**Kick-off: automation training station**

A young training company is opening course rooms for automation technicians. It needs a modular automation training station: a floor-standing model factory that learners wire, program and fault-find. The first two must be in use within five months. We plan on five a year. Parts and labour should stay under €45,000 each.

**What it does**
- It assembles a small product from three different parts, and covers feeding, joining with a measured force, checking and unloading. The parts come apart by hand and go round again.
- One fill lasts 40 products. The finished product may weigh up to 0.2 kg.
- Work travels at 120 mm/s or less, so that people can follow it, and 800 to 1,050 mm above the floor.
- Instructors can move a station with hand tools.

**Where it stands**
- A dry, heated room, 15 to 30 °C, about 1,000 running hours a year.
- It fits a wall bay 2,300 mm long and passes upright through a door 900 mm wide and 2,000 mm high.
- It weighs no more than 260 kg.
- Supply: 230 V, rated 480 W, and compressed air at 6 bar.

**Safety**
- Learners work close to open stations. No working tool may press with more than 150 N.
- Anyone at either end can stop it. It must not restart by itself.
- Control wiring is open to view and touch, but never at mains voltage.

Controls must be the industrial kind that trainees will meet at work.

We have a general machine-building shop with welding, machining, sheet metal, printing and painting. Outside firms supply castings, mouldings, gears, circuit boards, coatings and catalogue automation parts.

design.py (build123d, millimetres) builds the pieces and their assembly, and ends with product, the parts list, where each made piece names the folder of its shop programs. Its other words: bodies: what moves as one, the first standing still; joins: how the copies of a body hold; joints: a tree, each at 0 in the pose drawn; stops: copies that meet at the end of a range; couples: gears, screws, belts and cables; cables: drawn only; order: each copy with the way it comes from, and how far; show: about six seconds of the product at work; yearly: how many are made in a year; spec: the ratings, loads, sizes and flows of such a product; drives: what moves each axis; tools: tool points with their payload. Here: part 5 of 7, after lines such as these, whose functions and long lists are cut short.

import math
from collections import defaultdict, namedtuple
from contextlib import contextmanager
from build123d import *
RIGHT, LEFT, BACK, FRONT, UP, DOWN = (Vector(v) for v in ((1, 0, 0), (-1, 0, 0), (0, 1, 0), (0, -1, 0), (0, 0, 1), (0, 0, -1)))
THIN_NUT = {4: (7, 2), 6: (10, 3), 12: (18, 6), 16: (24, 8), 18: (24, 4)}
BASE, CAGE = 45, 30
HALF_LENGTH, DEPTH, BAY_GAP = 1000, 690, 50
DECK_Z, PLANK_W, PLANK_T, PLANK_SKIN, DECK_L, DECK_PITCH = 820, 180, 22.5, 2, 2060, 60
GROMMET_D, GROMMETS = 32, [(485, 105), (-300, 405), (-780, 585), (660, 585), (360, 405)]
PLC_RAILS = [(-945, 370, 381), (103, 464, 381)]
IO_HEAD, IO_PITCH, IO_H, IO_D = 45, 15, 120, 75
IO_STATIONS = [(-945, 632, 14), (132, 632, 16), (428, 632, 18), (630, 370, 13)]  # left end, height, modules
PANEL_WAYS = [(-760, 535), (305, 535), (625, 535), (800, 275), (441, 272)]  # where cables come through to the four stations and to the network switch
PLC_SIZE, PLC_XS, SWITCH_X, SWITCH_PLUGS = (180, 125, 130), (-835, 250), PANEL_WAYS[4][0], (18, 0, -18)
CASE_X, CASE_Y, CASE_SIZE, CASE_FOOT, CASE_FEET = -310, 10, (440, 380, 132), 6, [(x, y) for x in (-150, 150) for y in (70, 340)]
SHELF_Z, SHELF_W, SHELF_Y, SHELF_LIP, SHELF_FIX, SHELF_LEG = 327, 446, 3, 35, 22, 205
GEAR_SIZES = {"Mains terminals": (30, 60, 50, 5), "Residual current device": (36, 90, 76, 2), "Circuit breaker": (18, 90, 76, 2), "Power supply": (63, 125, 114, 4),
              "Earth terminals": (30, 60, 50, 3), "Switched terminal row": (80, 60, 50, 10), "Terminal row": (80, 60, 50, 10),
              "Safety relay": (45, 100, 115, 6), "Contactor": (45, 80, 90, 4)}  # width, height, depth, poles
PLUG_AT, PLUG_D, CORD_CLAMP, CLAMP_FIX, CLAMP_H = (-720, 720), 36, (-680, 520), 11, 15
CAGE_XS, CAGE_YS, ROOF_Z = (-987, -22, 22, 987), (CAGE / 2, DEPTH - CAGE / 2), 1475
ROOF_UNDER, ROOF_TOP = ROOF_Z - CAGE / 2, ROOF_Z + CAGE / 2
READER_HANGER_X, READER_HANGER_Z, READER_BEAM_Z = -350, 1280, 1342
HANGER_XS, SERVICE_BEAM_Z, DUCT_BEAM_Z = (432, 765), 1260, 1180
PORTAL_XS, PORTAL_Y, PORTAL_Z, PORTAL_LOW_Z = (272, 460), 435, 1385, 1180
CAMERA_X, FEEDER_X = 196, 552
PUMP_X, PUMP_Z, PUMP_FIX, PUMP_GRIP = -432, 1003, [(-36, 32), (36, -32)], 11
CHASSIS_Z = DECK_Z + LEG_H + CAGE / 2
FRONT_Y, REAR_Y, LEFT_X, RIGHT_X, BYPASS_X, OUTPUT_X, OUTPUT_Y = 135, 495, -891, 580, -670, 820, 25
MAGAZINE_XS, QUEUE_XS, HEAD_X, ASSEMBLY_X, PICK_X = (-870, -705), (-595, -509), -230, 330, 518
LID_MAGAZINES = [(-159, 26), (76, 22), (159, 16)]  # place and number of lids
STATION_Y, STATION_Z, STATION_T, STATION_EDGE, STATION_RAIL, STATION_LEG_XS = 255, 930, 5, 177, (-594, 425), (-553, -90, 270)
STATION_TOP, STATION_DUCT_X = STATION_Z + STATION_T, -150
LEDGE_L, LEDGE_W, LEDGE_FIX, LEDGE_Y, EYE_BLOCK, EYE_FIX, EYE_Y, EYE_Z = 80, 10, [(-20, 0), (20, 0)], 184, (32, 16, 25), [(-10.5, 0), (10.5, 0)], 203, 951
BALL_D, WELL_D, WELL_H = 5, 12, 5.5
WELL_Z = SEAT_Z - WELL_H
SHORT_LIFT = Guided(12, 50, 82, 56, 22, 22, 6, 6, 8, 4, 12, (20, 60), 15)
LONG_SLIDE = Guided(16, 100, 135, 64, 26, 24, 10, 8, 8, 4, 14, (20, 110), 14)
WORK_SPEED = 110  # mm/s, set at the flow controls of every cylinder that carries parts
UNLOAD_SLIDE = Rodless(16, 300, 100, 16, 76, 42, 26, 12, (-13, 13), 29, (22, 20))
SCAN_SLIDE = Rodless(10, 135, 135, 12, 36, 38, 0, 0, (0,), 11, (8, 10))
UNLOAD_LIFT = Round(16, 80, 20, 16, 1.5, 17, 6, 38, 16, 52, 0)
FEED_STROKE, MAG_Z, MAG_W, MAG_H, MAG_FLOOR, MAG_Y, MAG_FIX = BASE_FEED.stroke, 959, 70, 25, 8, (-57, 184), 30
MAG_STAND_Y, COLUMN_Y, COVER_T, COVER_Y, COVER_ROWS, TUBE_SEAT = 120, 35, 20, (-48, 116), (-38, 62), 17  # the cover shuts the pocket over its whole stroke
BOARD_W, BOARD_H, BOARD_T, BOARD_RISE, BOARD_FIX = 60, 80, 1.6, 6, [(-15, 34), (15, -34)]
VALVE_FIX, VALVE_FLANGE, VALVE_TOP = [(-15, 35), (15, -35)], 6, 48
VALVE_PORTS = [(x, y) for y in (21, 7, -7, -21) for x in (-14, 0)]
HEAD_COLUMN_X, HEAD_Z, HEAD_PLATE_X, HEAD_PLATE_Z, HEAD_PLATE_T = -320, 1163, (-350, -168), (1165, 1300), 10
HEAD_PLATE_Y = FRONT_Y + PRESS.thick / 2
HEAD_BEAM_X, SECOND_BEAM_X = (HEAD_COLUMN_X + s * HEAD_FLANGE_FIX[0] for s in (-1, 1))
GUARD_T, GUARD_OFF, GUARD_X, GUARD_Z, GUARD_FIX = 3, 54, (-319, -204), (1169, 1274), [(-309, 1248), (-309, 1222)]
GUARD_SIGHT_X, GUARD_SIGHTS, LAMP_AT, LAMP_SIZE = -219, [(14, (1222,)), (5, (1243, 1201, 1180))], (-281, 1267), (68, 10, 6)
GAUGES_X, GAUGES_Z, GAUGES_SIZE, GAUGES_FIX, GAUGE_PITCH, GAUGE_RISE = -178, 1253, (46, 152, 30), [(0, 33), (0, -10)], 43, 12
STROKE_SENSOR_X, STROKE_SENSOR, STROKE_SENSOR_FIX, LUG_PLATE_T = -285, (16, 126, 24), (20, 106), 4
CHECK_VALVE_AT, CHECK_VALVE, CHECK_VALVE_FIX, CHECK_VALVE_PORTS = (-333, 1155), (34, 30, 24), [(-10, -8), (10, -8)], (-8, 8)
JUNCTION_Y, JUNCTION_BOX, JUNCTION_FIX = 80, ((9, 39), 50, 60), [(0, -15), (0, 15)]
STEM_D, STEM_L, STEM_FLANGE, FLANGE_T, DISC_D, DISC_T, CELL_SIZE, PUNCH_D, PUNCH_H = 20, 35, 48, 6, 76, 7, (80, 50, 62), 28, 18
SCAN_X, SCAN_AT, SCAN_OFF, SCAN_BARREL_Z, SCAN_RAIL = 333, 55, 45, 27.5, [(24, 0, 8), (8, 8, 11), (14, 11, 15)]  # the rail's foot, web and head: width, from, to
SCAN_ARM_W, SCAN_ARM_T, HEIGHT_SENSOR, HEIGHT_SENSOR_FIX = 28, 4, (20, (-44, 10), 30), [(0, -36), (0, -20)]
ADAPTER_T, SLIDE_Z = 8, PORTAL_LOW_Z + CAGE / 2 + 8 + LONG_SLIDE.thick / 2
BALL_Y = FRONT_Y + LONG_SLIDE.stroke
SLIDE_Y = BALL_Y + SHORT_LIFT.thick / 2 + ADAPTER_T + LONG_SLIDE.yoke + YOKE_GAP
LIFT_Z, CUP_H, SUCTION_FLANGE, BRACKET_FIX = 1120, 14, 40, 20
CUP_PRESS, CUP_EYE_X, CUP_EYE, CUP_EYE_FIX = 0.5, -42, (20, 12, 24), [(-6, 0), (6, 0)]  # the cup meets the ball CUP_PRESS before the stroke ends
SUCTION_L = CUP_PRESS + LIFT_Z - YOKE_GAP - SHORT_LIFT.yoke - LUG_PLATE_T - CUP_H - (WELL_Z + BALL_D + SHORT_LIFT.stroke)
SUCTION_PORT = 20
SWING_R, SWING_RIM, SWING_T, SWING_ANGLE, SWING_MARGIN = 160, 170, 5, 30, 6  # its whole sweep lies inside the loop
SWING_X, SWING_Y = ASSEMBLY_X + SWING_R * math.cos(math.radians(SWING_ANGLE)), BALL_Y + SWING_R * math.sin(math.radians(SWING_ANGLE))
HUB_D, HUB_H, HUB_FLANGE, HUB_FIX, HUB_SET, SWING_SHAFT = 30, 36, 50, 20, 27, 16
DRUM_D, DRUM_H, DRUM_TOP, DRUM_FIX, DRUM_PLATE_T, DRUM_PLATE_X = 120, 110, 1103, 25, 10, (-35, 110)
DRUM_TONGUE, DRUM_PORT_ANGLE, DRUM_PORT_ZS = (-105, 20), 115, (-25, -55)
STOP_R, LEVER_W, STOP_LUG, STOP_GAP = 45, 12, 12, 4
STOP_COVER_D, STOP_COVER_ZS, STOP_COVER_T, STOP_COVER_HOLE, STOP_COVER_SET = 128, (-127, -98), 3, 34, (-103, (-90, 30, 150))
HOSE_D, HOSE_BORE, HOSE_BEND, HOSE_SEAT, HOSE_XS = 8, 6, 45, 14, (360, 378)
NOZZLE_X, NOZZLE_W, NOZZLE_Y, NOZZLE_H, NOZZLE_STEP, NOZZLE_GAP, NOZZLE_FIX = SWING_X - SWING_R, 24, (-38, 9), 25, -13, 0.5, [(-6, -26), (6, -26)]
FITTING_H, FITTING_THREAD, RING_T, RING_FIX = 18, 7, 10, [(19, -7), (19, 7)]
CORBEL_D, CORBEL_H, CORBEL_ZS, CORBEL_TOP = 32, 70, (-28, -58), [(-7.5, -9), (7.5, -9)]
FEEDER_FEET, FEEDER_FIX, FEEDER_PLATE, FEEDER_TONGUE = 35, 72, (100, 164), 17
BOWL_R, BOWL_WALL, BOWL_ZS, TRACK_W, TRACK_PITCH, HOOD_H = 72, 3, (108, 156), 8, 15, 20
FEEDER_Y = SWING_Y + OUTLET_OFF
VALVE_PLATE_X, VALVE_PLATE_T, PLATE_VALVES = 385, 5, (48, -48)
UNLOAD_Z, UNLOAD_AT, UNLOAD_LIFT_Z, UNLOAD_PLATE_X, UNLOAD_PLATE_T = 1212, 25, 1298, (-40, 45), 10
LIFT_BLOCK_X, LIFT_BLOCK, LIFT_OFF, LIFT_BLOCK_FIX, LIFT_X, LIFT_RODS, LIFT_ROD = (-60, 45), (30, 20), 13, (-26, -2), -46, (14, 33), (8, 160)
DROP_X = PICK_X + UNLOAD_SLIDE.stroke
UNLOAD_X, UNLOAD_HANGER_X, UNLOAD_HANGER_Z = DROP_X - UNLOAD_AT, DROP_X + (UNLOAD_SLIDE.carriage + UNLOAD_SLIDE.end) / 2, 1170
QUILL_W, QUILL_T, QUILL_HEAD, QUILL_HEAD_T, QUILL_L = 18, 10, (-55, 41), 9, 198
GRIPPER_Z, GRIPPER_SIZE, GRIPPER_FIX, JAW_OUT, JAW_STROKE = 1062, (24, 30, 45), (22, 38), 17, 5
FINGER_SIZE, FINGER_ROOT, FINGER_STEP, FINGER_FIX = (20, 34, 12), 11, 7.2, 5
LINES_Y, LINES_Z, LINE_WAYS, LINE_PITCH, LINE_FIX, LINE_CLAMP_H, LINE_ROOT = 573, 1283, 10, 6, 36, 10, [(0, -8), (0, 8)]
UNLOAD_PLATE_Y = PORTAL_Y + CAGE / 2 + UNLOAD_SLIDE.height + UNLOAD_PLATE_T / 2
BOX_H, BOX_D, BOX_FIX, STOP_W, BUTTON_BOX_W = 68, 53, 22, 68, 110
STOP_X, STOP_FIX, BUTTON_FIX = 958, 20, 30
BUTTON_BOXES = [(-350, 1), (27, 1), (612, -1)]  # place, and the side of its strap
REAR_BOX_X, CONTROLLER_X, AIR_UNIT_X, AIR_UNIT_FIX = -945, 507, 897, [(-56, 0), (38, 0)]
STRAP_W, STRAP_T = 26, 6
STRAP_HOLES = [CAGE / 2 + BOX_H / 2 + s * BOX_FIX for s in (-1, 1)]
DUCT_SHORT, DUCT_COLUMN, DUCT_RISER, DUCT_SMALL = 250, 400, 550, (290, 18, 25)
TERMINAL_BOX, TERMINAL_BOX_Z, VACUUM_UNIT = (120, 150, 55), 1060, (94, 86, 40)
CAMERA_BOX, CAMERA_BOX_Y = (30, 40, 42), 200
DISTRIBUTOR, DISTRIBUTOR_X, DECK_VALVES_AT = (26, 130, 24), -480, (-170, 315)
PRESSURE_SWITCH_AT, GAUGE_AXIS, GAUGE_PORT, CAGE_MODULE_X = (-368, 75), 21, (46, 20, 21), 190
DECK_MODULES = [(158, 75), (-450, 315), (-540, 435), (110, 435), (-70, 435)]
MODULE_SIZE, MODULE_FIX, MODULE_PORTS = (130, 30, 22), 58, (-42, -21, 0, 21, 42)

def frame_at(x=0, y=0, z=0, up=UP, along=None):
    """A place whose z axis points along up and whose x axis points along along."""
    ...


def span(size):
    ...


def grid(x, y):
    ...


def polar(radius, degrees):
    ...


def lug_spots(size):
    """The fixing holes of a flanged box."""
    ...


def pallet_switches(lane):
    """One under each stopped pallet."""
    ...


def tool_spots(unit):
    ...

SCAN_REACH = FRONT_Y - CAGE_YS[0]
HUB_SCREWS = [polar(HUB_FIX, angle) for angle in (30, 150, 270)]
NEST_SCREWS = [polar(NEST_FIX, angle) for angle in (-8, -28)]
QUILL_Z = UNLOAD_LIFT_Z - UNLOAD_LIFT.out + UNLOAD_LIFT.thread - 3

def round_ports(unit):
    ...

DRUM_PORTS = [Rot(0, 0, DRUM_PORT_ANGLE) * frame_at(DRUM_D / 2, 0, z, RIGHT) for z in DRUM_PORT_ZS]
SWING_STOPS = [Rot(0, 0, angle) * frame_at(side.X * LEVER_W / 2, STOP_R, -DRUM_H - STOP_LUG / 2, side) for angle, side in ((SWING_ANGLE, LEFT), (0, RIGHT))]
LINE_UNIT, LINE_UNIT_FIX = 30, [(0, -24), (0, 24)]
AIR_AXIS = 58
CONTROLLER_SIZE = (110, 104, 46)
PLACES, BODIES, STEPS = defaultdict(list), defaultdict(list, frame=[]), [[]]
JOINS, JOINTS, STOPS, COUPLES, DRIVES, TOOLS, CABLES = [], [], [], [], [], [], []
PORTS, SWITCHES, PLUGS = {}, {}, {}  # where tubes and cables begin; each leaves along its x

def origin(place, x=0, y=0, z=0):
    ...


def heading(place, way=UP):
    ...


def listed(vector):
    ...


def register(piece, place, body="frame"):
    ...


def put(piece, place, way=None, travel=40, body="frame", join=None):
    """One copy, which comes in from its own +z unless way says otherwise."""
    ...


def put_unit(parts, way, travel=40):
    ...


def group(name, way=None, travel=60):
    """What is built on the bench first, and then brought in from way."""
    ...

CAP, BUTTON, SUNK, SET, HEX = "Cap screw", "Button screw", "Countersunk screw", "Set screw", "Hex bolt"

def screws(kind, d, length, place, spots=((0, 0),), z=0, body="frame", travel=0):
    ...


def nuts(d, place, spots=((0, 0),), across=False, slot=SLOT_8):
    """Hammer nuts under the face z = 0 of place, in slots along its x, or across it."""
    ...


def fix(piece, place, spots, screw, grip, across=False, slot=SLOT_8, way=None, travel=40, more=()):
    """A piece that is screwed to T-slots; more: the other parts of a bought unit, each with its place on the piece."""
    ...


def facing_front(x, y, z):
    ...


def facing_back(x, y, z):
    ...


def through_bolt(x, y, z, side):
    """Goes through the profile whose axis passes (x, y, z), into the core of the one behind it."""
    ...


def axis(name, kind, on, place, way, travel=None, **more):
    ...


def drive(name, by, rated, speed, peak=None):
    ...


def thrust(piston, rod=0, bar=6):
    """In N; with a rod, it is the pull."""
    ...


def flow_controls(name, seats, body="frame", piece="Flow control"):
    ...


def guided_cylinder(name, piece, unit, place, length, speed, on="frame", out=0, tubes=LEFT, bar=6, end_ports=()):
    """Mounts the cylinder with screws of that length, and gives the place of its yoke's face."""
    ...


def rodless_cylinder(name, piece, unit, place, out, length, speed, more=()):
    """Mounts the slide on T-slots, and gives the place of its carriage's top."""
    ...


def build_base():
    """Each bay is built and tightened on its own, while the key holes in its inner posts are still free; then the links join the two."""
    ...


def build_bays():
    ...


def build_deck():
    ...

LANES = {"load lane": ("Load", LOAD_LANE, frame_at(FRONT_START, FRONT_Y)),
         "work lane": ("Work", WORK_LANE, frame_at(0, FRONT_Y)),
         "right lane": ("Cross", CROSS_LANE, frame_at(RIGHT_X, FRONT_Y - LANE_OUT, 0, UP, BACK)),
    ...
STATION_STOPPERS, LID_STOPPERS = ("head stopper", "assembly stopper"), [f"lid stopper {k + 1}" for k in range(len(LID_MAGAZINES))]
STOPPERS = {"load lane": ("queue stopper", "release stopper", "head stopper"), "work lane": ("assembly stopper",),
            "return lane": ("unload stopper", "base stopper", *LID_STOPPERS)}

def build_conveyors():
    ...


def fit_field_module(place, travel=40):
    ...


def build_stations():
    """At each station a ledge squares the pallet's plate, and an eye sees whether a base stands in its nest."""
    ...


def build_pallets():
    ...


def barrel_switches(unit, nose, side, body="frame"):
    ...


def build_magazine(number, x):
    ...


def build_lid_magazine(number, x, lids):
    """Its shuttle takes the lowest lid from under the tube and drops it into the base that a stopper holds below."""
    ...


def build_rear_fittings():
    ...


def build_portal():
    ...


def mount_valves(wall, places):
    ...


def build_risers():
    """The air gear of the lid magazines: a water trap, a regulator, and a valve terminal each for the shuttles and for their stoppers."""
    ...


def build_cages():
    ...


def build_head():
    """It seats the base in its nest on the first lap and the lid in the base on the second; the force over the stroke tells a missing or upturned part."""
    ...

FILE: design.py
def build_scanner():
    """It runs a height sensor along with a passing pallet, and so measures how deep the lid sits."""
    place = frame_at(SCAN_X, CAGE_YS[0], SERVICE_BEAM_Z - CAGE / 2, DOWN, LEFT)
    top = rodless_cylinder("scan slide", "Scan slide", SCAN_SLIDE, place, SCAN_AT, 40, 200, ["Scan slide rail"]) * Pos(SCAN_OFF, 0, 0)
    eye = top * Pos(0, SCAN_REACH, 0)
    with group("scanner", BACK):
        put("Scan arm", top, body="scan slide")
        put("Height sensor", eye, UP, body="scan slide")
        screws(BUTTON, 4, 10, eye, HEIGHT_SENSOR_FIX, SCAN_ARM_T, "scan slide")
    screws(BUTTON, 5, 12, top, grid(*SCAN_SLIDE.holes), SCAN_ARM_T, "scan slide")
    PLUGS["height"] = ("scan slide", eye * frame_at(0, HEIGHT_SENSOR[1][1], -HEIGHT_SENSOR[2] / 2, UP, BACK))
    fit_field_module(facing_back(CAGE_MODULE_X, CAGE, SERVICE_BEAM_Z))


def build_assembly_unit():
    back = PORTAL_Y - SLIDE_Y
    fix("Slide bracket", Pos(ASSEMBLY_X, SLIDE_Y, PORTAL_LOW_Z + CAGE / 2), [(-BRACKET_FIX, back), (BRACKET_FIX, back)], (CAP, 5, 16), ADAPTER_T)
    yoke = guided_cylinder("assembly slide", "Long cylinder", LONG_SLIDE, frame_at(ASSEMBLY_X, SLIDE_Y, SLIDE_Z, FRONT, LEFT), 35, WORK_SPEED, out=LONG_SLIDE.stroke)
    put("Lift adapter", facing_front(ASSEMBLY_X, origin(yoke).Y, LIFT_Z), body="assembly slide")
    screws(CAP, 4, 16, yoke, tool_spots(LONG_SLIDE), ADAPTER_T, "assembly slide")
    yoke = guided_cylinder("assembly lift", "Lift cylinder", SHORT_LIFT, frame_at(ASSEMBLY_X, FRONT_Y, LIFT_Z, DOWN, LEFT), 30, WORK_SPEED, "assembly slide", tubes=RIGHT)
    eye = yoke * Pos(-CUP_EYE_X, 0, LUG_PLATE_T)
    with group("cup eye", DOWN, 20):
        put("Eye bracket", yoke, body="assembly lift")
        put("Cup eye", eye, body="assembly lift")
        screws(BUTTON, 3, 10, eye * frame_at(up=DOWN), CUP_EYE_FIX, LUG_PLATE_T, "assembly lift")
    SWITCHES["assembly lift"].append(("assembly lift", eye * frame_at(0, -CUP_EYE[1] / 2, 8, UP, FRONT)))
    yoke *= Pos(0, 0, LUG_PLATE_T)
    put("Suction stem", yoke, body="assembly lift")
    screws(CAP, 4, 16, yoke, tool_spots(SHORT_LIFT), FLANGE_T, "assembly lift")
    cup = put("Suction cup", yoke * Pos(0, 0, SUCTION_L), travel=10, body="assembly lift")
    elbow = yoke * frame_at(0, -STEM_D / 2, SUCTION_L - SUCTION_PORT, FRONT, RIGHT)
    put("Vacuum elbow", elbow, travel=10, body="assembly lift")
    PORTS["vacuum"] = [("assembly lift", elbow * Pos(16, 0, 7))]
    TOOLS.append({"on": cup, "at": listed(origin(yoke, 0, 0, SUCTION_L + CUP_H)), "payload_kg": 0.2})


def fit_ring_switch(name, place):
    put("Ring switch", place)
    screws(CAP, 4, 16, place, RING_FIX, RING_T)
    PLUGS[name] = ("frame", place * Pos(RING_FIX[0][0] + 6, 0, RING_T / 2))


def build_ball_feed():
    """The upper ring switch stops the feeder when the hose is full; the lower one stops the swing before the queue runs out."""
    corbel, spots = Pos(PORTAL_XS[1], PORTAL_Y - CAGE / 2, DRUM_TOP), [(0, z) for z in CORBEL_ZS]
    nuts(6, corbel * frame_at(up=FRONT), spots, True)
    put("Corbel", corbel, FRONT)
    screws(BUTTON, 6, 40, corbel * frame_at(up=FRONT), spots, CORBEL_D)
    drum, turn = Pos(SWING_X, SWING_Y, DRUM_TOP), Rot(0, 0, 180 + SWING_ANGLE)
    table = Pos(SWING_X, SWING_Y, WELL_Z) * turn
    with group("ball swing", UP, 20):
        put("Drum plate", drum)
        fit_ring_switch("hose low", Pos(HOSE_XS[1], SWING_Y, DRUM_TOP + DRUM_PLATE_T))
        pair = put_unit([("Swing drive", drum, "frame"), ("Swing drive shaft", drum * turn, "ball swing")], DOWN, 160)
        screws(CAP, 5, 20, drum, grid(DRUM_FIX, DRUM_FIX), DRUM_PLATE_T)
        for stop, angle in zip(SWING_STOPS, (0, SWING_ANGLE)):  # one sets the nest under the cup, the other under the nozzle
            STOPS.append({"joint": "ball swing", "at": angle, "between": [pair[1], *screws(SET, 5, 20, drum * stop, z=20)]})
            put("Thin nut M5", drum * stop * Pos(0, 0, STOP_GAP + STOP_LUG), travel=12)
        put("Stop cover", drum, DOWN, 60)
        for angle in STOP_COVER_SET[1]:
            screws(SET, 4, 4, drum * Rot(0, 0, angle) * frame_at(STOP_COVER_D / 2, 0, STOP_COVER_SET[0], RIGHT))
        with group("swing plate", DOWN):
            nest = put("Swing plate", table, body="ball swing")
            put("Swing hub", table, body="ball swing")
            screws(CAP, 4, 12, table, HUB_SCREWS, FLANGE_T, "ball swing")
            put("Nest bar", table, body="ball swing")
            screws(BUTTON, 4, 10, table, NEST_SCREWS, BALL_D, "ball swing")
        screws(SET, 5, 8, table * frame_at(0, SWING_SHAFT / 2 + 7, HUB_SET, BACK), body="ball swing")
        flow_controls("ball swing", [drum * port for port in DRUM_PORTS])
    screws(BUTTON, 6, 20, corbel, CORBEL_TOP, DRUM_PLATE_T)
    SWITCHES["ball swing"] = [("frame", drum * Rot(0, 0, DRUM_PORT_ANGLE + 15) * Pos(DRUM_D / 2, 0, z)) for z in (-12, -40)]
    put("Ball", Pos(ASSEMBLY_X, BALL_Y, WELL_Z + BALL_D / 2), body="ball swing", join=(nest, "rests"))
    axis("ball swing", "hinge", "frame", drum, DOWN, [0, SWING_ANGLE])
    drive("ball swing", pair, 10, 180)
    nozzle = frame_at(NOZZLE_X, SWING_Y, STATION_TOP + NOZZLE_H, DOWN, BACK)
    put("Ball nozzle", nozzle, UP)
    screws(CAP, 4, 30, nozzle * frame_at(up=DOWN, along=LEFT), NOZZLE_FIX)
    fitting = put("Hose fitting", nozzle * frame_at(up=DOWN))

    roof, spots = Pos(FEEDER_X, FEEDER_Y, ROOF_TOP), [(0, -FEEDER_FIX), (0, FEEDER_FIX)]
    nuts(5, roof, spots, True)
    with group("feeder", UP):
        put("Feeder plate", roof)
        fit_ring_switch("hose full", frame_at(HOSE_XS[0], SWING_Y, ROOF_TOP, DOWN))
        _, bowl = put_unit([(piece, roof * Pos(0, 0, ADAPTER_T)) for piece in ("Feeder drive", "Feeder bowl")], UP)
        screws(CAP, 5, 16, roof * frame_at(up=DOWN), grid(FEEDER_FEET, FEEDER_FEET))
    screws(CAP, 5, 16, roof, spots, ADAPTER_T)
    hose, rim = register("Ball hose", Pos(0, SWING_Y, 0)), roof * Pos(0, 0, ADAPTER_T + BOWL_ZS[1])
    STEPS[-1].append({"put": [hose], "in_place": "threaded"})
    JOINS.extend([hose, socket, "press"] for socket in (bowl, fitting))
    put("Feeder hood", rim, body="feeder hood")
    axis("feeder hood", "slide", "frame", rim, UP, [0, 40], loose=True)


def build_unloader():
    top = rodless_cylinder("unloading slide", "Unloading slide", UNLOAD_SLIDE, facing_back(UNLOAD_HANGER_X + UNLOAD_SLIDE.end / 2, PORTAL_Y + CAGE / 2, UNLOAD_Z), UNLOAD_AT, 45, WORK_SPEED)
    put("Unloader plate", top, body="unloading slide")
    screws(SUNK, 5, 16, top, grid(*UNLOAD_SLIDE.holes), UNLOAD_PLATE_T, "unloading slide")
    y, (depth, height) = origin(top).Y + UNLOAD_PLATE_T + LIFT_OFF, LIFT_BLOCK
    seat, quill = Pos(UNLOAD_X, y, UNLOAD_LIFT_Z), facing_front(UNLOAD_X, y + QUILL_T / 2, QUILL_Z)
    nose, head = seat * frame_at(LIFT_X, 0, 0, DOWN), frame_at(UNLOAD_X, y, QUILL_Z, DOWN)
    with group("lift", BACK, 40):
        holder = put("Lift block", seat, body="unloading slide")
        for x in LIFT_RODS:
            put("Ball bush", seat * Pos(x, 0, -height), body="unloading slide", join=(holder, "press"))
        pair = put_unit([("Upright cylinder", nose, "unloading slide"), ("Upright cylinder rod", nose, "unloading lift")], UP, 50)
        flow_controls("unloading lift", [nose * frame_at(0, UNLOAD_LIFT.cap / 2, z, BACK, RIGHT) for z in round_ports(UNLOAD_LIFT)], "unloading slide")
        put("Thin nut M6", head * Pos(LIFT_X, 0, -THIN_NUT[6][1]), body="unloading lift")
        with group("quill", DOWN, LIFT_ROD[1] + 10):
            put("Quill", quill, body="unloading lift")
            for x in LIFT_RODS:
                put("Guide rod", Pos(UNLOAD_X + x, y, QUILL_Z), body="unloading lift")
            screws(CAP, 4, 16, head, [(x, 0) for x in LIFT_RODS], QUILL_HEAD_T, "unloading lift")
        put("Thin nut M6", head * Pos(LIFT_X, 0, QUILL_HEAD_T), body="unloading lift")
    screws(CAP, 5, 40, seat * facing_back(0, -LIFT_OFF, -height / 2), [(-x, 0) for x in LIFT_BLOCK_FIX], depth, "unloading slide")
    SWITCHES["unloading lift"] = barrel_switches(UNLOAD_LIFT, nose, FRONT, "unloading slide")
    axis("unloading lift", "slide", "unloading slide", nose, DOWN, [0, UNLOAD_LIFT.stroke])
    drive("unloading lift", pair, thrust(UNLOAD_LIFT.bore, UNLOAD_LIFT.rod), WORK_SPEED, thrust(UNLOAD_LIFT.bore))
    hand = Pos(UNLOAD_X, REAR_Y, GRIPPER_Z)
    jaws = {"rear jaw": hand, "front jaw": hand * Rot(0, 0, 180)}
    parts = put_unit([("Gripper", hand, "unloading lift"), *[("Gripper jaw", place, name) for name, place in jaws.items()]], FRONT)
    screws(CAP, 4, 16, hand * facing_back(0, GRIPPER_SIZE[1] / 2, 0), [(0, z) for z in GRIPPER_FIX], QUILL_T, "unloading lift")
    flow_controls("gripper", [hand * frame_at(-GRIPPER_SIZE[0] / 2, -5, z, LEFT) for z in GRIPPER_FIX], "unloading lift")
    for (name, place), jaw in zip(jaws.items(), parts[1:]):
        finger = place * frame_at(0, JAW_OUT + FINGER_SIZE[2], -1, FRONT, LEFT)
        put("Finger", finger, heading(place, BACK), 20, name)
        screws(CAP, 3, 18, finger * frame_at(0, FINGER_ROOT / 2, 0, DOWN), [(-FINGER_FIX, 0), (FINGER_FIX, 0)], body=name)
        axis(name, "slide", "unloading lift", place, heading(place, FRONT), [0, JAW_STROKE])
        drive(name, [parts[0], jaw], 30, 50)
    TOOLS.append({"on": parts[0], "at": [UNLOAD_X, REAR_Y, GRIPPER_Z - 30], "payload_kg": 0.2})
    SWITCHES["gripper"] = [("unloading lift", hand * frame_at(GRIPPER_SIZE[0] / 2 + 1.8, 2, 30, UP, BACK))]
    fixed, moving = frame_at(PORTAL_XS[1] - CAGE / 2, PORTAL_Y, LINES_Z, LEFT), frame_at(UNLOAD_X + UNLOAD_PLATE_X[1], UNLOAD_PLATE_Y, LINES_Z, RIGHT)
    fix("Fixed line bracket", fixed, LINE_ROOT, (BUTTON, 4, 12), STRAP_T, True, travel=20)
    put("Moving line bracket", moving, body="unloading slide")
    screws(BUTTON, 4, 16, moving, LINE_ROOT, STRAP_T, "unloading slide")
    for root, body in ((fixed, "frame"), (moving, "unloading slide")):
        seat = root * Pos(LINES_Y - origin(root).Y, 0, STRAP_T)
        put("Line clamp", seat, body=body)
        screws(CAP, 4, 16, seat, [(x, 0) for x in span(2 * LINE_FIX)], LINE_CLAMP_H, body)


def strapped(parts, place, strap_x, up=RIGHT):
    """A box on a roof rail; place lies in the rail's inner face, on its slot, and looks the way the box does."""
    strap = place * frame_at(strap_x, 0, 0, DOWN, -up)
    fix("Box strap", strap, [(0, 0)], (BUTTON, 5, 12), STRAP_T, travel=20)
    put_unit(parts, heading(place))
    screws(BUTTON, 4, 12, strap, [(0, y) for y in STRAP_HOLES], STRAP_T)


def build_fittings():
    rise = Pos(0, (CAGE + BOX_H) / 2)
    for s in (-1, 1):
        rail = facing_front(s * STOP_X, CAGE, ROOF_Z)
        strapped([("Stop box", rail * rise), ("Stop box lid", rail * rise), ("Stop button", rail * rise * Pos(0, 0, BOX_D))], rail, -s * STOP_FIX)
    for rail, side in [(facing_front(x, CAGE, ROOF_Z), side) for x, side in BUTTON_BOXES] + [(facing_back(REAR_BOX_X, DEPTH - CAGE, ROOF_Z), -1)]:
        strapped([("Button box", rail * rise), ("Button box lid", rail * rise), *[("Push button", rail * rise * Pos(x, 0, BOX_D)) for x in (-22, 22)]], rail, side * BUTTON_FIX)
    rail = facing_front(CONTROLLER_X, CAGE, ROOF_Z)
    face = rail * Pos(0, -CAGE / 2, CONTROLLER_SIZE[2])
    strapped([("Feeder controller", rail * Pos(0, -CAGE / 2)), ("Controller face", face * Pos(0, -40)), ("Controller lamp", face * Pos(0, -40, 2)),
              ("Controller knob", face * Pos(-14, -84)), ("Controller lamp", face * Pos(14, -82))], rail, 0, LEFT)
    front = CAGE_YS[0]
    put("Short duct", Pos(HANGER_XS[0] - CAGE / 2 - 2 - DUCT_SHORT, front, SERVICE_BEAM_Z + CAGE / 2), travel=10, join=("Service beam-1", "snap"))
    put("Short duct", frame_at(HANGER_XS[1] - CAGE / 2, front, DUCT_BEAM_Z + CAGE / 2 + 2, LEFT, UP), travel=10, join=("Outer hanger-1", "snap"))
    put("Short duct", Pos(HANGER_XS[0] + CAGE / 2 + 12, front, DUCT_BEAM_Z + CAGE / 2), travel=10, join=("Duct beam-1", "snap"))
    put_unit([(piece, Pos(CAMERA_X, FRONT_Y, ROOF_UNDER)) for piece in ("Camera stem", "Camera")], DOWN)
    through_bolt(CAMERA_X, FRONT_Y, ROOF_Z, UP)
    fix("Camera box", Pos(CAMERA_X, CAMERA_BOX_Y, ROOF_TOP), lug_spots(CAMERA_BOX), (BUTTON, 5, 12), 4, True)
    fix("Air distributor", frame_at(DISTRIBUTOR_X, DEPTH - CAGE, ROOF_Z, FRONT, UP), lug_spots(DISTRIBUTOR), (BUTTON, 5, 12), 4, True)
    unit = Pos(AIR_UNIT_X, CAGE_YS[1], ROOF_TOP)
    fix("Air service unit", unit, AIR_UNIT_FIX, (BUTTON, 5, 12), 4, more=[(part, Pos()) for part in ("Dump valve", "Air elbow", "Shut-off valve")])
    put("Gauge", unit * facing_front(0, -20, AIR_AXIS))
    seat = Pos(*PRESSURE_SWITCH_AT, DECK_Z)
    switch = fix("Pressure switch", seat, [(-28, 0), (28, 0)], (BUTTON, 5, 12), 4, way=FRONT)
    put("Pressure dial", seat * facing_front(0, -6, GAUGE_AXIS), travel=10, join=(switch, "glue"))
    put("Pressure knob", seat * frame_at(-34, GAUGE_PORT[1], GAUGE_AXIS, LEFT), travel=15)
    put("Mains plug", Pos(*PLUG_AT, PLUG_D / 2))
    for number, place in enumerate(PLACES["Corner cube"], 1):
        x, y, z = origin(place)
        under_box = z == ROOF_Z and (y == front or x == CAGE_XS[0])
        for way in (LEFT, FRONT) if under_box else (LEFT, FRONT, UP):
            put("Cube cap", place * frame_at(*way * CAGE / 2, way), travel=8, join=(f"Corner cube-{number}", "press"))


build_base()
build_bays()
build_deck()
build_conveyors()
mount_valves(Pos(*DECK_VALVES_AT, DECK_Z), PLATE_VALVES[:1])
build_stations()
build_pallets()
for magazine in enumerate(MAGAZINE_XS):
    build_magazine(*magazine)
for number, magazine in enumerate(LID_MAGAZINES, 1):
    build_lid_magazine(number, *magazine)
build_rear_fittings()
build_portal()
mount_valves(facing_front(VALVE_PLATE_X, PORTAL_Y - CAGE / 2, PORTAL_Z), PLATE_VALVES)
build_risers()
build_cages()
build_head()
build_scanner()
build_assembly_unit()
build_ball_feed()
build_unloader()
build_fittings()


# Tubes and cables

TUBE, MAIN_TUBE, SWITCH_LEAD = (4, "#2a70d0 plastic"), (6, "#2a70d0 plastic"), (3.2, "#85888c plastic")
LEAD, MULTICORE, NETWORK, MAINS = (4, "black rubber"), (6, "#85888c plastic"), (6, "#58a62e plastic"), (8, "black rubber")
POWER_LEAD, DATA_LEAD = (6, "black rubber"), (6, "#2b2d30 plastic")  # 1 mm2; Ethernet
LIVE_WIRE, NEUTRAL_WIRE, MAIN_EARTH = (3, "#6b4226 plastic"), (3, "#3f7fd0 plastic"), (4.6, "#9ab52a plastic")
FORCE_LEAD, RED_WIRE, VIOLET_WIRE, EARTH_WIRE = (5, "#8a3b2c rubber"), (3, "#b8322c plastic"), (3, "#6a3590 plastic"), (3, "#9ab52a plastic")
DECK_RUN, ROOF_RUN, BAY_RUN, HANGING = DECK_Z + 7, ROOF_UNDER - 12, 735, 200
# Valve terminals: three on the columns, two on the portal, two on the risers, and the one on the deck
VALVES, DECK_VALVE = PLACES["Valve terminal"][1:] + PLACES["Valve terminal"][:1], 7


def cable(kind, *points, radius=0):
    """A run through corner points, which are rounded; a point on a moving body is (body, point)."""
    d, finish = kind
    bodies, spots = zip(*[(p[0], Vector(p[1])) if isinstance(p, tuple) and len(p) == 2 else ("frame", Vector(p)) for p in points])
    ways = [(b - a).normalized() for a, b in zip(spots, spots[1:])]
    turns = [0, *[math.tan(math.radians(a.get_angle(b)) / 2) + 0.001 for a, b in zip(ways, ways[1:])], 0]
    room = [0.96 * (b - a).length / (s + t or 1) for a, b, s, t in zip(spots, spots[1:], turns, turns[1:])]
    backs = [0, *[turn * min(radius or 4 * d, a, b) for turn, a, b in zip(turns[1:], room, room[1:])], 0]
    through = []
    for k, way in enumerate(ways):
        straight = [(bodies[k], spots[k] + way * backs[k], way), (bodies[k + 1], spots[k + 1] - way * backs[k + 1], way)]
        first, last = straight[0][1], straight[1][1]
        if len(ways) > 1 and (last - first).length < 2 * d:  # a short straight is taken into the bends beside it
            straight = straight[:1] if not k else straight[1:] if k == len(ways) - 1 else [(bodies[k], (first + last) / 2, way)]
        through += straight
    CABLES.append({"d": d, "finish": finish, "through": [[body, listed(spot), listed(way)] for body, spot, way in through]})


def leaving(port, length):
    body, place = port
    return [(body, origin(place)), (body, origin(place, length))]


def lines_of(name):
    """The tubes and switch leads of an axis: their number, kind and first two points, side by side."""
    ends = [(TUBE, port) for port in PORTS[name]] + [(SWITCH_LEAD, port) for port in SWITCHES.get(name, [])]
    return [(k, kind, leaving(port, 16 + 5 * k if kind is TUBE else 3 * k + 5)) for k, (kind, port) in enumerate(ends)]


TAKEN = defaultdict(int)


def next_free(what):
    TAKEN[what] += 1
    return TAKEN[what] - 1


def valve_end(number, kind):
    """The last two points of a tube in the next free port of a valve terminal, or of a lead in its next input."""
    place, k = VALVES[number], next_free((number, kind))
    x, y = VALVE_PORTS[k]
    x, z = (x, VALVE_TOP) if kind is TUBE else (x / 2 + 21, VALVE_TOP - 6)
    return [origin(place, x, y, VALVE_TOP + 20 - x / 3), origin(place, x, y, z)]


def board_end(number, x, y):
    """The last two points of a lead in a board's terminal block, whose mouths face the board's right or left edge."""
    place, z = PLACES["Interface board"][number], BOARD_T + 4
    return [origin(place, math.copysign(52, x), y, z), origin(place, x, y, z)]


def column_duct(column):
    """The lower and the upper end of the next free way through a column's duct."""
    k = next_free(("duct", column))
    x, y = MAGAZINE_XS[column] + CAGE + 8 + 4.5 * (k % 6), REAR_Y + COLUMN_Y - 10 + 6.5 * (k // 6)
    return Vector(x, y, MAG_Z + MAG_H + 6), Vector(x, y, ROOF_RUN - 2 + 3 * (k // 6))


def up_to(top, end):
    """From the top of a column's duct, over its front, down to a valve or a board."""
    return [top, Vector(top.X, min(end[0].Y, top.Y - 45), top.Z), Vector(top.X, min(end[0].Y, top.Y - 45), end[0].Z), *end]


def to_board(top, number, y):
    end = board_end(number, 26, y)
    return [top, Vector(top.X, top.Y - 60, top.Z), Vector(end[0].X, end[0].Y, 1340), *end]


def grommet(number):
    """The next free way down through a deck grommet: over it, and under it."""
    k = next_free(("grommet", number))
    x, y, _ = Vector(GROMMETS[number]) + Vector(polar(10, 40 * k))
    return [Vector(x, y, DECK_Z + 26), Vector(x, y, BAY_RUN - 7 * k)]


def pipe_stoppers():
    for row, name in enumerate(("queue stopper", "release stopper", *STATION_STOPPERS)):
        for k, port in enumerate(PORTS[name]):
            start, end = leaving(port, 24 if row > 1 else 30 - 9 * k), valve_end(DECK_VALVE, TUBE)
            (x, y, _), along, rise = start[1][1], 296 - 8 * (row % 3) - 4 * k, end[0].X + 4 * row - 6
            if name in STATION_STOPPERS:
                bow = [(x + 40, y + 10 - 5 * k, DECK_RUN), (x + 55, 170, DECK_RUN)]
            else:
                bow = [(x, y - 12, DECK_RUN + 5 * k), (x - 15 - 40 * row, y, DECK_RUN), (x - 15 - 40 * row, 170, DECK_RUN)]
            side = max(bow[-1][0], STATION_LEG_XS[0] + 20 + 5 * k + 10 * row)
            cable(TUBE, *start, *bow, (side, 225, DECK_RUN), (side, along, DECK_RUN), *[(rise, along, DECK_RUN)] * (row != 2), (rise, along, end[0].Z), *end)
    for k, ports in enumerate(zip(PORTS["gate"], PORTS["base stopper"], PORTS["unload stopper"])):
        (gate, base, unload), along = [leaving(port, 20 - 6 * k) for port in ports], 405 - 5 * k
        (x, y, _), (low, top) = gate[1][1], column_duct(0)
        cable(TUBE, *gate, (x, y - 10 - 5 * k, DECK_RUN), (low.X + 6, y - 10 - 5 * k, DECK_RUN), (low.X + 6, y, low.Z), low, *up_to(top, valve_end(0, TUBE)))
        (_, y, z), (low, top) = base[1][1], column_duct(1)
        cable(TUBE, base[0], (low.X - 8, y, z), (low.X - 8, 590, z), (low.X + 6, 590, low.Z - 50), (low.X + 6, 590, low.Z), low, *up_to(top, valve_end(1, TUBE)))
        (x, y, _), rise, end = unload[1][1], 412 + 5 * k, valve_end(3, TUBE)
        cable(TUBE, *unload, (x, y, DECK_RUN), (x, along, DECK_RUN), (rise, along, DECK_RUN), (rise, along, 1260), (rise, 345, 1290), *end)


def from_bed(lane, name):
    """The lead of a stopper's pallet switch comes out between the chassis and the outer plate."""
    (_, shape, place), gap = LANES[lane], CHASSIS_Z + CAGE / 2 + 2.5
    x = pallet_switches(shape)[STOPPERS[lane].index(name)]
    return [origin(PLUGS[name][1]), origin(place, x, 0, gap), origin(place, x - (24 if name == "queue stopper" else 2), -44, gap)]


def pipe_lid_magazines():
    """Their lines lie in one bundle along the deck's rear edge, and rise beside the risers' valve terminals."""
    def to_riser(valve, kind, *start):
        k, end, (x, y, _) = next_free(("bundle", valve)), valve_end(valve, kind), Vector(start[-1])
        along, z, rise = 635 + 4.3 * (k % 6), DECK_RUN + 4.3 * (k // 6 + 2 * (6 - valve)), origin(VALVES[valve]).X + 38 + 5 * (k // 6)
        cable(kind, *start, *[(x, y, z)] * (y < 600), (x, along, z), (rise, along, z), (rise, along, end[0].Z), (rise, end[0].Y, end[0].Z), *end)

    for number, ((x, _), stopper) in enumerate(zip(LID_MAGAZINES, LID_STOPPERS), 1):
        name = f"lid feed {number}"
        for k, kind, start in lines_of(name):
            _, y, z = start[0][1]
            s, out, top = (-1) ** k if kind is TUBE else 1, 42 if kind is TUBE else 31 + 4 * k, 1070 - 15 * k if kind is TUBE else 1012
            to_riser(5, kind, start[0], (x + s * out, y, z), (x + s * 26, 470, top - 12), (x + s * (30 if kind is TUBE else out), 545, top), (x + s * 48, 625, top - 15), (x + s * out, 640, 960))
        to_riser(6, SWITCH_LEAD, *leaving(PLUGS[name], 10), (x + 42, 640, 960))
        for k, port in enumerate(PORTS[stopper]):
            to_riser(6, TUBE, origin(port[1]), origin(port[1], 22 - 6 * k))
        to_riser(6, SWITCH_LEAD, *from_bed("return lane", stopper))


def to_fourth_board(y):
    end = board_end(3, 26, y)[1]
    return [(-415, 480, ROOF_RUN - 8), (-625, 480, ROOF_RUN - 8), (-625, end.Y, 1340), (-625, end.Y, end.Z), end]


def to_cage_module(socket):
    x, z, mouth = CAGE_MODULE_X + MODULE_PORTS[socket], SERVICE_BEAM_Z, CAGE + MODULE_SIZE[2] + 6
    return [(22, 52, z), (100, mouth + 18, z), (x, mouth + 18, z), (x, mouth, z)]

def pipe_left_cage():
    for column, board in enumerate((2, 4)):
        for k, kind, start in lines_of(f"base feed {column + 1}"):
            _, y, z = start[0][1]
            end = valve_end(2 * column, TUBE) if kind is TUBE else board_end(board, 26, 4 * k - 25)
            if kind is TUBE and not column:
                low, top = column_duct(column)
                cable(kind, start[0], (low.X, y, z), (low.X, low.Y, z), *up_to(top, end))
            else:
                x = MAGAZINE_XS[column] + 42 + 4 * k
                cable(kind, start[0], (x, y, z), (x, 440, z + 45), *end)
        x, end = MAGAZINE_XS[column] + 76, board_end(board, 26, -9)[1]
        cable(SWITCH_LEAD, *leaving(PLUGS[f"base feed {column + 1}"], 15), (x, 555, 1030), (x, end.Y, end.Z), end)
    block_top, box = GAUGES_Z + GAUGES_SIZE[1] / 2, Vector(HEAD_BEAM_X + 30, JUNCTION_Y, ROOF_UNDER - JUNCTION_BOX[2])
    (lifting, pressing), (supply, outlet) = PORTS["head"], PORTS["check valve"]
    pilot = Vector(CHECK_VALVE_AT[0] - CHECK_VALVE[0] / 2 - 8, HEAD_PLATE_Y - CHECK_VALVE[2] / 2, CHECK_VALVE_AT[1] + 4)
    cable(TUBE, *leaving(lifting, 20), *leaving(outlet, 14)[::-1])
    runs = ([*leaving(supply, 26), (-320, 86, 1270)], [pilot, pilot + LEFT * 14, (-366, 100, 1170), (-327, 86, 1272)], [*leaving(pressing, 80), (-334, 100, 1230), (-352, 92, 1205), (-334, 84, 1276)])
    for k, run in enumerate(runs):  # up to the regulator block
        port, over = 110 - 9 * k, block_top + 16
        cable(TUBE, *run, (-262 - 7 * k, 96 - 4 * k, 1305 + 4 * k), (-225, port, over), (GAUGES_X - 10, port, over), (GAUGES_X - 10, port, block_top))
    for port in (94, 108):
        end = valve_end(1, TUBE)
        cable(TUBE, (GAUGES_X + 10, port, block_top), (GAUGES_X + 10, port, ROOF_RUN - 20), (-300, end[0].Y, ROOF_RUN), (-560, end[0].Y, ROOF_RUN), (-640, end[0].Y, end[0].Z), *end)
    stroke, lamp = Vector(STROKE_SENSOR_X, FRONT_Y, HEAD_Z + STROKE_SENSOR[1]), Vector(LAMP_AT[0] - 25, HEAD_PLATE_Y - GUARD_OFF - GUARD_T - 3, LAMP_AT[1] + LAMP_SIZE[1] / 2)
    switches = [[*start, (-296, start[1][1].Y, start[1][1].Z), (-296, start[1][1].Y, 1300)] for _, _, start in lines_of("head")[2:]]
    for k, start in enumerate([[lamp, lamp + UP * 25], *switches, [stroke, stroke + UP * 18, (-305, 110, 1312)]]):
        gland = box + BACK * (9 * k - 10)
        cable(SWITCH_LEAD, *start, gland + DOWN * 70, gland)
    cable(MULTICORE, box + Vector(-21, 0, 25), (-415, JUNCTION_Y, box.Z + 25), *to_fourth_board(-13))
    for k, port in enumerate(PORTS["reader slide"]):
        start, end = leaving(port, 16 + 5 * k), valve_end(1, TUBE)
        (_, y, z), side = start[1][1], -392 - 5 * k
        cable(TUBE, *start, (side, y, z), (side, y, ROOF_RUN), (side, end[0].Y, ROOF_RUN), (-560, end[0].Y, ROOF_RUN), (-640, end[0].Y, end[0].Z), *end)
    hanger = Vector(READER_HANGER_X, CAGE_YS[0], READER_HANGER_Z)
    cable(FORCE_LEAD, *leaving(PLUGS["force"], 24), ("head", (-270, 60, 1040)), (-325, 40, 1050), (-360, 15, 1120), hanger + Vector(-10, 0, -62), radius=HANGING)
    cable(LEAD, hanger + Vector(-17, 0, -20), (-415, 15, 1260), (-390, 15, ROOF_RUN - 8), *to_fourth_board(-21))
    cable(LEAD, *leaving(PLUGS["reader"], 110), ("reader slide", (-70, 70, 1335)), (-30, 230, 1300), (22, 230, 1300), (22, 52, 1300), *to_cage_module(1), radius=30)
    data = [(body, point + RIGHT * 9) for body, point in leaving(PLUGS["reader"], 100)]
    cable(DATA_LEAD, *data, ("reader slide", (-62, 70, 1343)), (-30, 230, 1308), (22, 230, 1308), (22, 40, 1308), (22, 40, 846), (22, 360, 846), *to_switch(grommet(4)), radius=30)
    for k, port in enumerate(SWITCHES["reader slide"]):
        start = leaving(port, 15)
        cable(SWITCH_LEAD, *start, (22, 52, start[0][1].Z), *to_cage_module(2 + k))


def pipe_right_cage():
    for k, kind, start in lines_of("assembly slide"):
        _, y, z = start[1][1]
        first = [(368 + 5 * k, y, z), (368 + 5 * k, y, 1262)] if kind is TUBE else [start[1][1] + UP * 20]
        cable(kind, start[0], *first, (368 + 5 * k, 345, 1295), *valve_end(4, kind))
    for k, kind, start in [*lines_of("ball swing"), (4, SWITCH_LEAD, leaving(PLUGS["hose low"], 14))]:
        x, y, _ = start[1][1]
        cable(kind, *start, (x, y, 1145), (412 - 5 * k, 345, 1200), (412 - 5 * k, 345, 1285), *valve_end(4, kind))
    for name in ("assembly lift", "vacuum"):
        for k, kind, start in lines_of(name):
            z, (body, point) = SERVICE_BEAM_Z + 24.5 + 3.6 * next_free("service duct"), start[1]
            arc = [*start, (body, (275, point.Y - 8, point.Z)), (232, 35, z - 160), (200, -10, z - 120), (183, -28, z - 75), (186, -32, z - 30), (202.5, -28, z), (202.5, 15, z), (390, 15, z)]
            ejector = [(385, 400, z - 30), (400, 400, 1150), (400, 400, DECK_RUN), (400, 585, DECK_RUN), (-370, 585, DECK_RUN), (-370, 560, PUMP_Z - 20), (PUMP_X + VACUUM_UNIT[0] / 2, 560, PUMP_Z - 20)]
            cable(kind, *arc, (390, 338, z), *(ejector if name == "vacuum" else valve_end(4, kind)), radius=14)
    for k, kind, start in lines_of("scan slide"):
        (x, _, z), y, level = start[0][1], 88 + 5 * k, SERVICE_BEAM_Z + 22
        cable(kind, start[0], (x, y, z), (x, y, level), (398 + 5 * k, y, level), (398 + 5 * k, 335, level), *valve_end(4 if kind is TUBE else 3, kind))
    start = leaving(PLUGS["height"], 90)
    cable(LEAD, *start, (CAGE_MODULE_X + MODULE_PORTS[0], start[1][1].Y, 1300), (CAGE_MODULE_X + MODULE_PORTS[0], 130, SERVICE_BEAM_Z), to_cage_module(0)[-1], radius=30)


def pipe_unloader():
    """The lines of lift and gripper hang in a loop between two clamps."""
    def way(number):
        return LINES_Y + LINE_PITCH * (number - (LINE_WAYS - 1) / 2)

    def riding(*points):
        return [("unloading slide", point) for point in points]

    out, over, under, bow = STRAP_T + LINE_CLAMP_H / 2, LINES_Z + 65, LINES_Z - 100, UNLOAD_X - 118
    fixed, moving = PORTAL_XS[1] - CAGE / 2 - out, UNLOAD_X + UNLOAD_PLATE_X[1] + out
    for k, kind, start in lines_of("unloading slide"):
        point, z = start[1][1], 1306 + 5 * k
        beside, low = point.X + 25, UNLOAD_HANGER_Z - 10 - 5 * k
        across = [point, (beside, point.Y, point.Z), (beside, 458, low), (420, 458, low), (420, 458, z)] if point.X > DROP_X else [(point.X, point.Y, z), (425, point.Y, z)]
        cable(kind, start[0], *across, (425, 345, z), *valve_end(3, kind))
    for name, first in (("unloading lift", 3), ("gripper", 7)):
        for k, kind, start in lines_of(name):
            (body, (x, _, z)), y, end = start[1], way(first + k), valve_end(3, kind)
            if name == "gripper":  # a bow, longer than the lift's stroke asks, leads up through the moving clamp
                run = [*start[:1 if kind is TUBE else 2], (body, (x, way(k), z)), (body, (bow, way(k), z + 20)),
                       *riding((bow, way(k), LINES_Z - 70), (moving, way(k), LINES_Z - 60), (moving, way(k), over), (moving, y, over))]
            else:
                run = [*start[:2 if kind is TUBE else 1], *riding((x, y, max(z, over)), (moving, y, max(z - 60, over)))]
            cable(kind, *run, *riding((moving, y, under)), (fixed, y, under), (fixed, y, end[0].Z), (fixed, end[0].Y, end[0].Z), *end, radius=55)


def pipe_air():
    unit, outlets = Vector(AIR_UNIT_X, CAGE_YS[1], ROOF_TOP + 24), [DISTRIBUTOR_X - 56 + 16 * k for k in range(8)]
    mouth = DEPTH - CAGE - DISTRIBUTOR[2]
    # The hose on the floor goes on to the room's 6 bar line
    cable((8, TUBE[1]), unit + Vector(80, 14), unit + Vector(80, 55), (HALF_LENGTH - 15, 730, 1400), (HALF_LENGTH - 15, 730, 4), (HALF_LENGTH - 200, 730, 4))
    cable((8, TUBE[1]), unit + Vector(-37, 13), unit + Vector(-37, 45), (760, 705, ROOF_Z), (-380, 705, ROOF_Z), (-430, 705, 1420), (DISTRIBUTOR_X, 650, 1420), (DISTRIBUTOR_X, 650, ROOF_Z - 13))
    for k, valve in enumerate(VALVES[:5]):
        side, y = origin(valve, -52 - 8 * (k in (2, 4)), 14, 14), 612 - 8 * k
        cable(MAIN_TUBE, (outlets[k], mouth, ROOF_Z), (outlets[k], y, ROOF_Z), (outlets[k] + math.copysign(50, side.X - DISTRIBUTOR_X), y, ROOF_RUN), (side.X, y, ROOF_RUN),
              *[(side.X, side.Y, ROOF_RUN)] * (k != 3), side, origin(valve, -29, 14, 14))
    pump = Vector(PUMP_X + VACUUM_UNIT[0] / 2, 560, PUMP_Z)
    cable(MAIN_TUBE, (outlets[5], mouth, ROOF_Z), (outlets[5], 560, ROOF_Z), (-370, 560, 1300), (-370, 560, PUMP_Z + 20), pump + UP * 20)
    valve = VALVES[DECK_VALVE]
    cable(MAIN_TUBE, (outlets[6], mouth, ROOF_Z), (outlets[6], 560, ROOF_Z), (-350, 560, 1300), (-350, 560, DECK_RUN + 12), (-225, 480, DECK_RUN + 12), origin(valve, -55, 14, 14), origin(valve, -29, 14, 14))
    port = origin(PLACES["Pressure switch"][0], *GAUGE_PORT)
    cable(TUBE, (outlets[7], mouth, ROOF_Z), (outlets[7], 560, ROOF_Z), (-340, 560, 1300), (-340, 560, port.Z), (-340, 300, port.Z), port + Vector(22, 90), port + RIGHT * 22, port)
    branch = Vector(AIR_UNIT_X + 40, CAGE_YS[1] + 22, ROOF_TOP + AIR_AXIS)
    trap, regulator = (origin(PLACES[piece][0], z=4 + LINE_UNIT / 2) for piece in ("Water trap", "Line regulator"))
    cable(MAIN_TUBE, branch, branch + BACK * 25, trap + BACK * 45, trap + BACK * LINE_UNIT / 2)
    cable(MAIN_TUBE, trap + FRONT * LINE_UNIT / 2, (trap.X, regulator.Y, trap.Z), (regulator.X, regulator.Y, trap.Z), regulator + UP * LINE_UNIT / 2)
    for valve, s in zip(VALVES[5:DECK_VALVE], (-1, 1)):
        start, side = regulator + Vector(6 * s, 0, -LINE_UNIT / 2), origin(valve, -52, 14, 14)
        cable(MAIN_TUBE, start, (start.X, start.Y - 16, 945), (side.X, start.Y - 16, 945), side, origin(valve, -29, 14, 14))


def io_end(station):
    """From behind a bay panel, through its grommet, up into an I/O station's terminals."""
    (_, z, _), (hole_x, hole_z, _) = IO_STATIONS[station], Vector(PANEL_WAYS[station]) + Vector(polar(6.6, 60 * next_free(("panel", station))))
    return [(hole_x, 250, hole_z), (hole_x, 150, hole_z), (hole_x, 150, z - IO_H / 2)]


def to_bay(way, station):
    end = io_end(station)
    corner = [(way[1].X, end[0][1], way[1].Z)] * (abs(way[1].X - end[0][0]) > 45)
    return [*way, *corner, (end[0][0], end[0][1], way[1].Z), *end]


def switch_end():
    """From behind the right panel, through its grommet, up into the next free port of the network switch."""
    plug, (x, z) = SWITCH_PLUGS[next_free("switch")], PANEL_WAYS[4]
    return [(x + plug / 3, 280, z), (x + plug / 3, 160, z), (x + plug, 115, z), (x + plug, 115, PLC_RAILS[1][2] - 74)]


def to_switch(way):
    end = switch_end()
    return [*way, (*end[0][:2], way[1].Z - 60), *end]


def terminal(piece, x, level, copy=0):
    """The first two points of a wire that leaves a device of the power panel x to the right of its middle, and goes up or down to a level."""
    _, height, depth, _ = GEAR_SIZES[piece]
    pole = origin(PLACES[piece][copy], -x, 0, depth - 26)
    return [pole + UP * math.copysign(height / 2, level - pole.Z), Vector(pole.X, pole.Y, level)]


def link(kind, first, second, *between):
    cable(kind, *first, *between, *second[::-1])


def from_riser(end):
    """Through the grommet at the foot of the riser duct, to a terminal on the power panel."""
    way = grommet(3)
    return [*way, (-110, 629, way[1].Z), (-110, 629, end[1].Z), *end[::-1]]


def to_module(module, port, run, z):
    """From a run along the deck into a socket of a field module."""
    x, y = DECK_MODULES[module]
    x, beside = x + MODULE_PORTS[port], y + math.copysign(26, run - y)
    return [(x, run, z), (x, beside, z), (x, beside, z + 25), (x, y, z + 25), (x, y, DECK_Z + 28)]


def wire_deck():
    for k, name in enumerate(LANES):
        start, way = origin(PLUGS[name][1]), grommet(1)
        (x, y, _), run, socket = start, 205 + 5 * k, (CASE_X - 90 + 30 * k, CASE_Y + CASE_SIZE[1], SHELF_Z + 70)
        across = [(x - 50 * (x > RIGHT_X), run, DECK_RUN + 6)] * (abs(y - run) > 30)
        cable(LEAD, start, (x, y, DECK_RUN + 6), *across, (way[0].X, run, DECK_RUN + 6), *way, (socket[0], socket[1] + 40, socket[2]), socket)
    for sensor, module, port in ((0, 1, 1), (1, 1, 4), (2, 0, 0), (3, 0, 1), (4, 0, 3), (5, 4, 2), (6, 1, 0), (7, 2, 2), (8, 2, 0), ("receiver", 0, 4), ("sender", 0, 2)):
        start, z, run = leaving(PLUGS[sensor], 12), DECK_RUN + 10, (215 if sensor != 3 else 30, 225, 365, 0, 460)[module] + 4 * port
        x, y, _ = start[1][1]
        aside, end = x + (22 if sensor == "sender" else -22), to_module(module, port, run, z)
        direct = [start[0], (x, y, DECK_Z + 37), (*end[-1][:2], DECK_Z + 37), end[-1]]
        cable(SWITCH_LEAD, *(direct if sensor == 2 else [start[0], *start[1:] * isinstance(sensor, str), (x, y, z), (aside, y, z), (aside, run, z), *end]))
    sockets = ((2, 3, 345), (2, 4, 350), (3, 0, 205), (3, 2, 370), (3, 4, 380), (2, 1, 385))
    for (lane, name), (module, port, run) in zip([(lane, name) for lane, names in STOPPERS.items() for name in names], sockets):
        start, z = from_bed(lane, name), DECK_RUN + 14
        cable(SWITCH_LEAD, *start, (start[-1].X, start[-1].Y, z), (start[-1].X, run, z), *to_module(module, port, run, z))
    for number, (drop, port) in enumerate(((-465, 0), (-437, 1), (205, 3), (440, 4)), 1):
        start, z, run = leaving(PLUGS[f"Station eye-{number}"], 14), DECK_RUN + 14, 277 + 4 * number
        cable(SWITCH_LEAD, *start, (drop, 228, EYE_Z), (drop, 228, z), (drop, run, z), *to_module(4, port, run, z))
    (first, y), (second, _) = DECK_MODULES[4], DECK_MODULES[3]
    cable(MULTICORE, *[(x, y + v, DECK_Z + 14) for x, v in ((first + 40, 15), (first + 40, 42), (second - 40, 42), (second - 40, 15))])
    x, y = DECK_MODULES[2]
    cable(MULTICORE, (x, y + 15, DECK_Z + 17), (x, 500, DECK_Z + 20), *to_bay(grommet(2), 0))
    x, y = DECK_MODULES[3]
    cable(MULTICORE, (x + 40, y + 15, DECK_Z + 17), (x + 40, 500, DECK_Z + 20), (320, 500, DECK_Z + 26), *to_bay(grommet(4), 3))
    (x, y), way = DECK_MODULES[0], grommet(0)
    cable(MULTICORE, (x + 40, y + 15, DECK_Z + 8), (x + 40, 120, DECK_Z + 8), (430, 120, DECK_Z + 12), *way, (way[1].X, 125, 715), (way[1].X, 125, IO_STATIONS[2][1] + IO_H / 2))
    x, y = DECK_MODULES[1]
    cable(MULTICORE, (x, y + 15, DECK_Z + 17), (x, 400, DECK_Z + 20), *to_bay(grommet(1), 1))
    plug = origin(VALVES[DECK_VALVE], -29, -14, 14)
    cable((5, MULTICORE[1]), plug, plug + LEFT * 90, *to_bay(grommet(1), 1))
    socket = x + MODULE_PORTS[3]
    cable(LEAD, (PRESSURE_SWITCH_AT[0], PRESSURE_SWITCH_AT[1] + 34, DECK_Z + 15), (PRESSURE_SWITCH_AT[0], 230, DECK_Z + 15), (socket, y - 35, DECK_Z + 46), (socket, y, DECK_Z + 46), (socket, y, DECK_Z + 28))
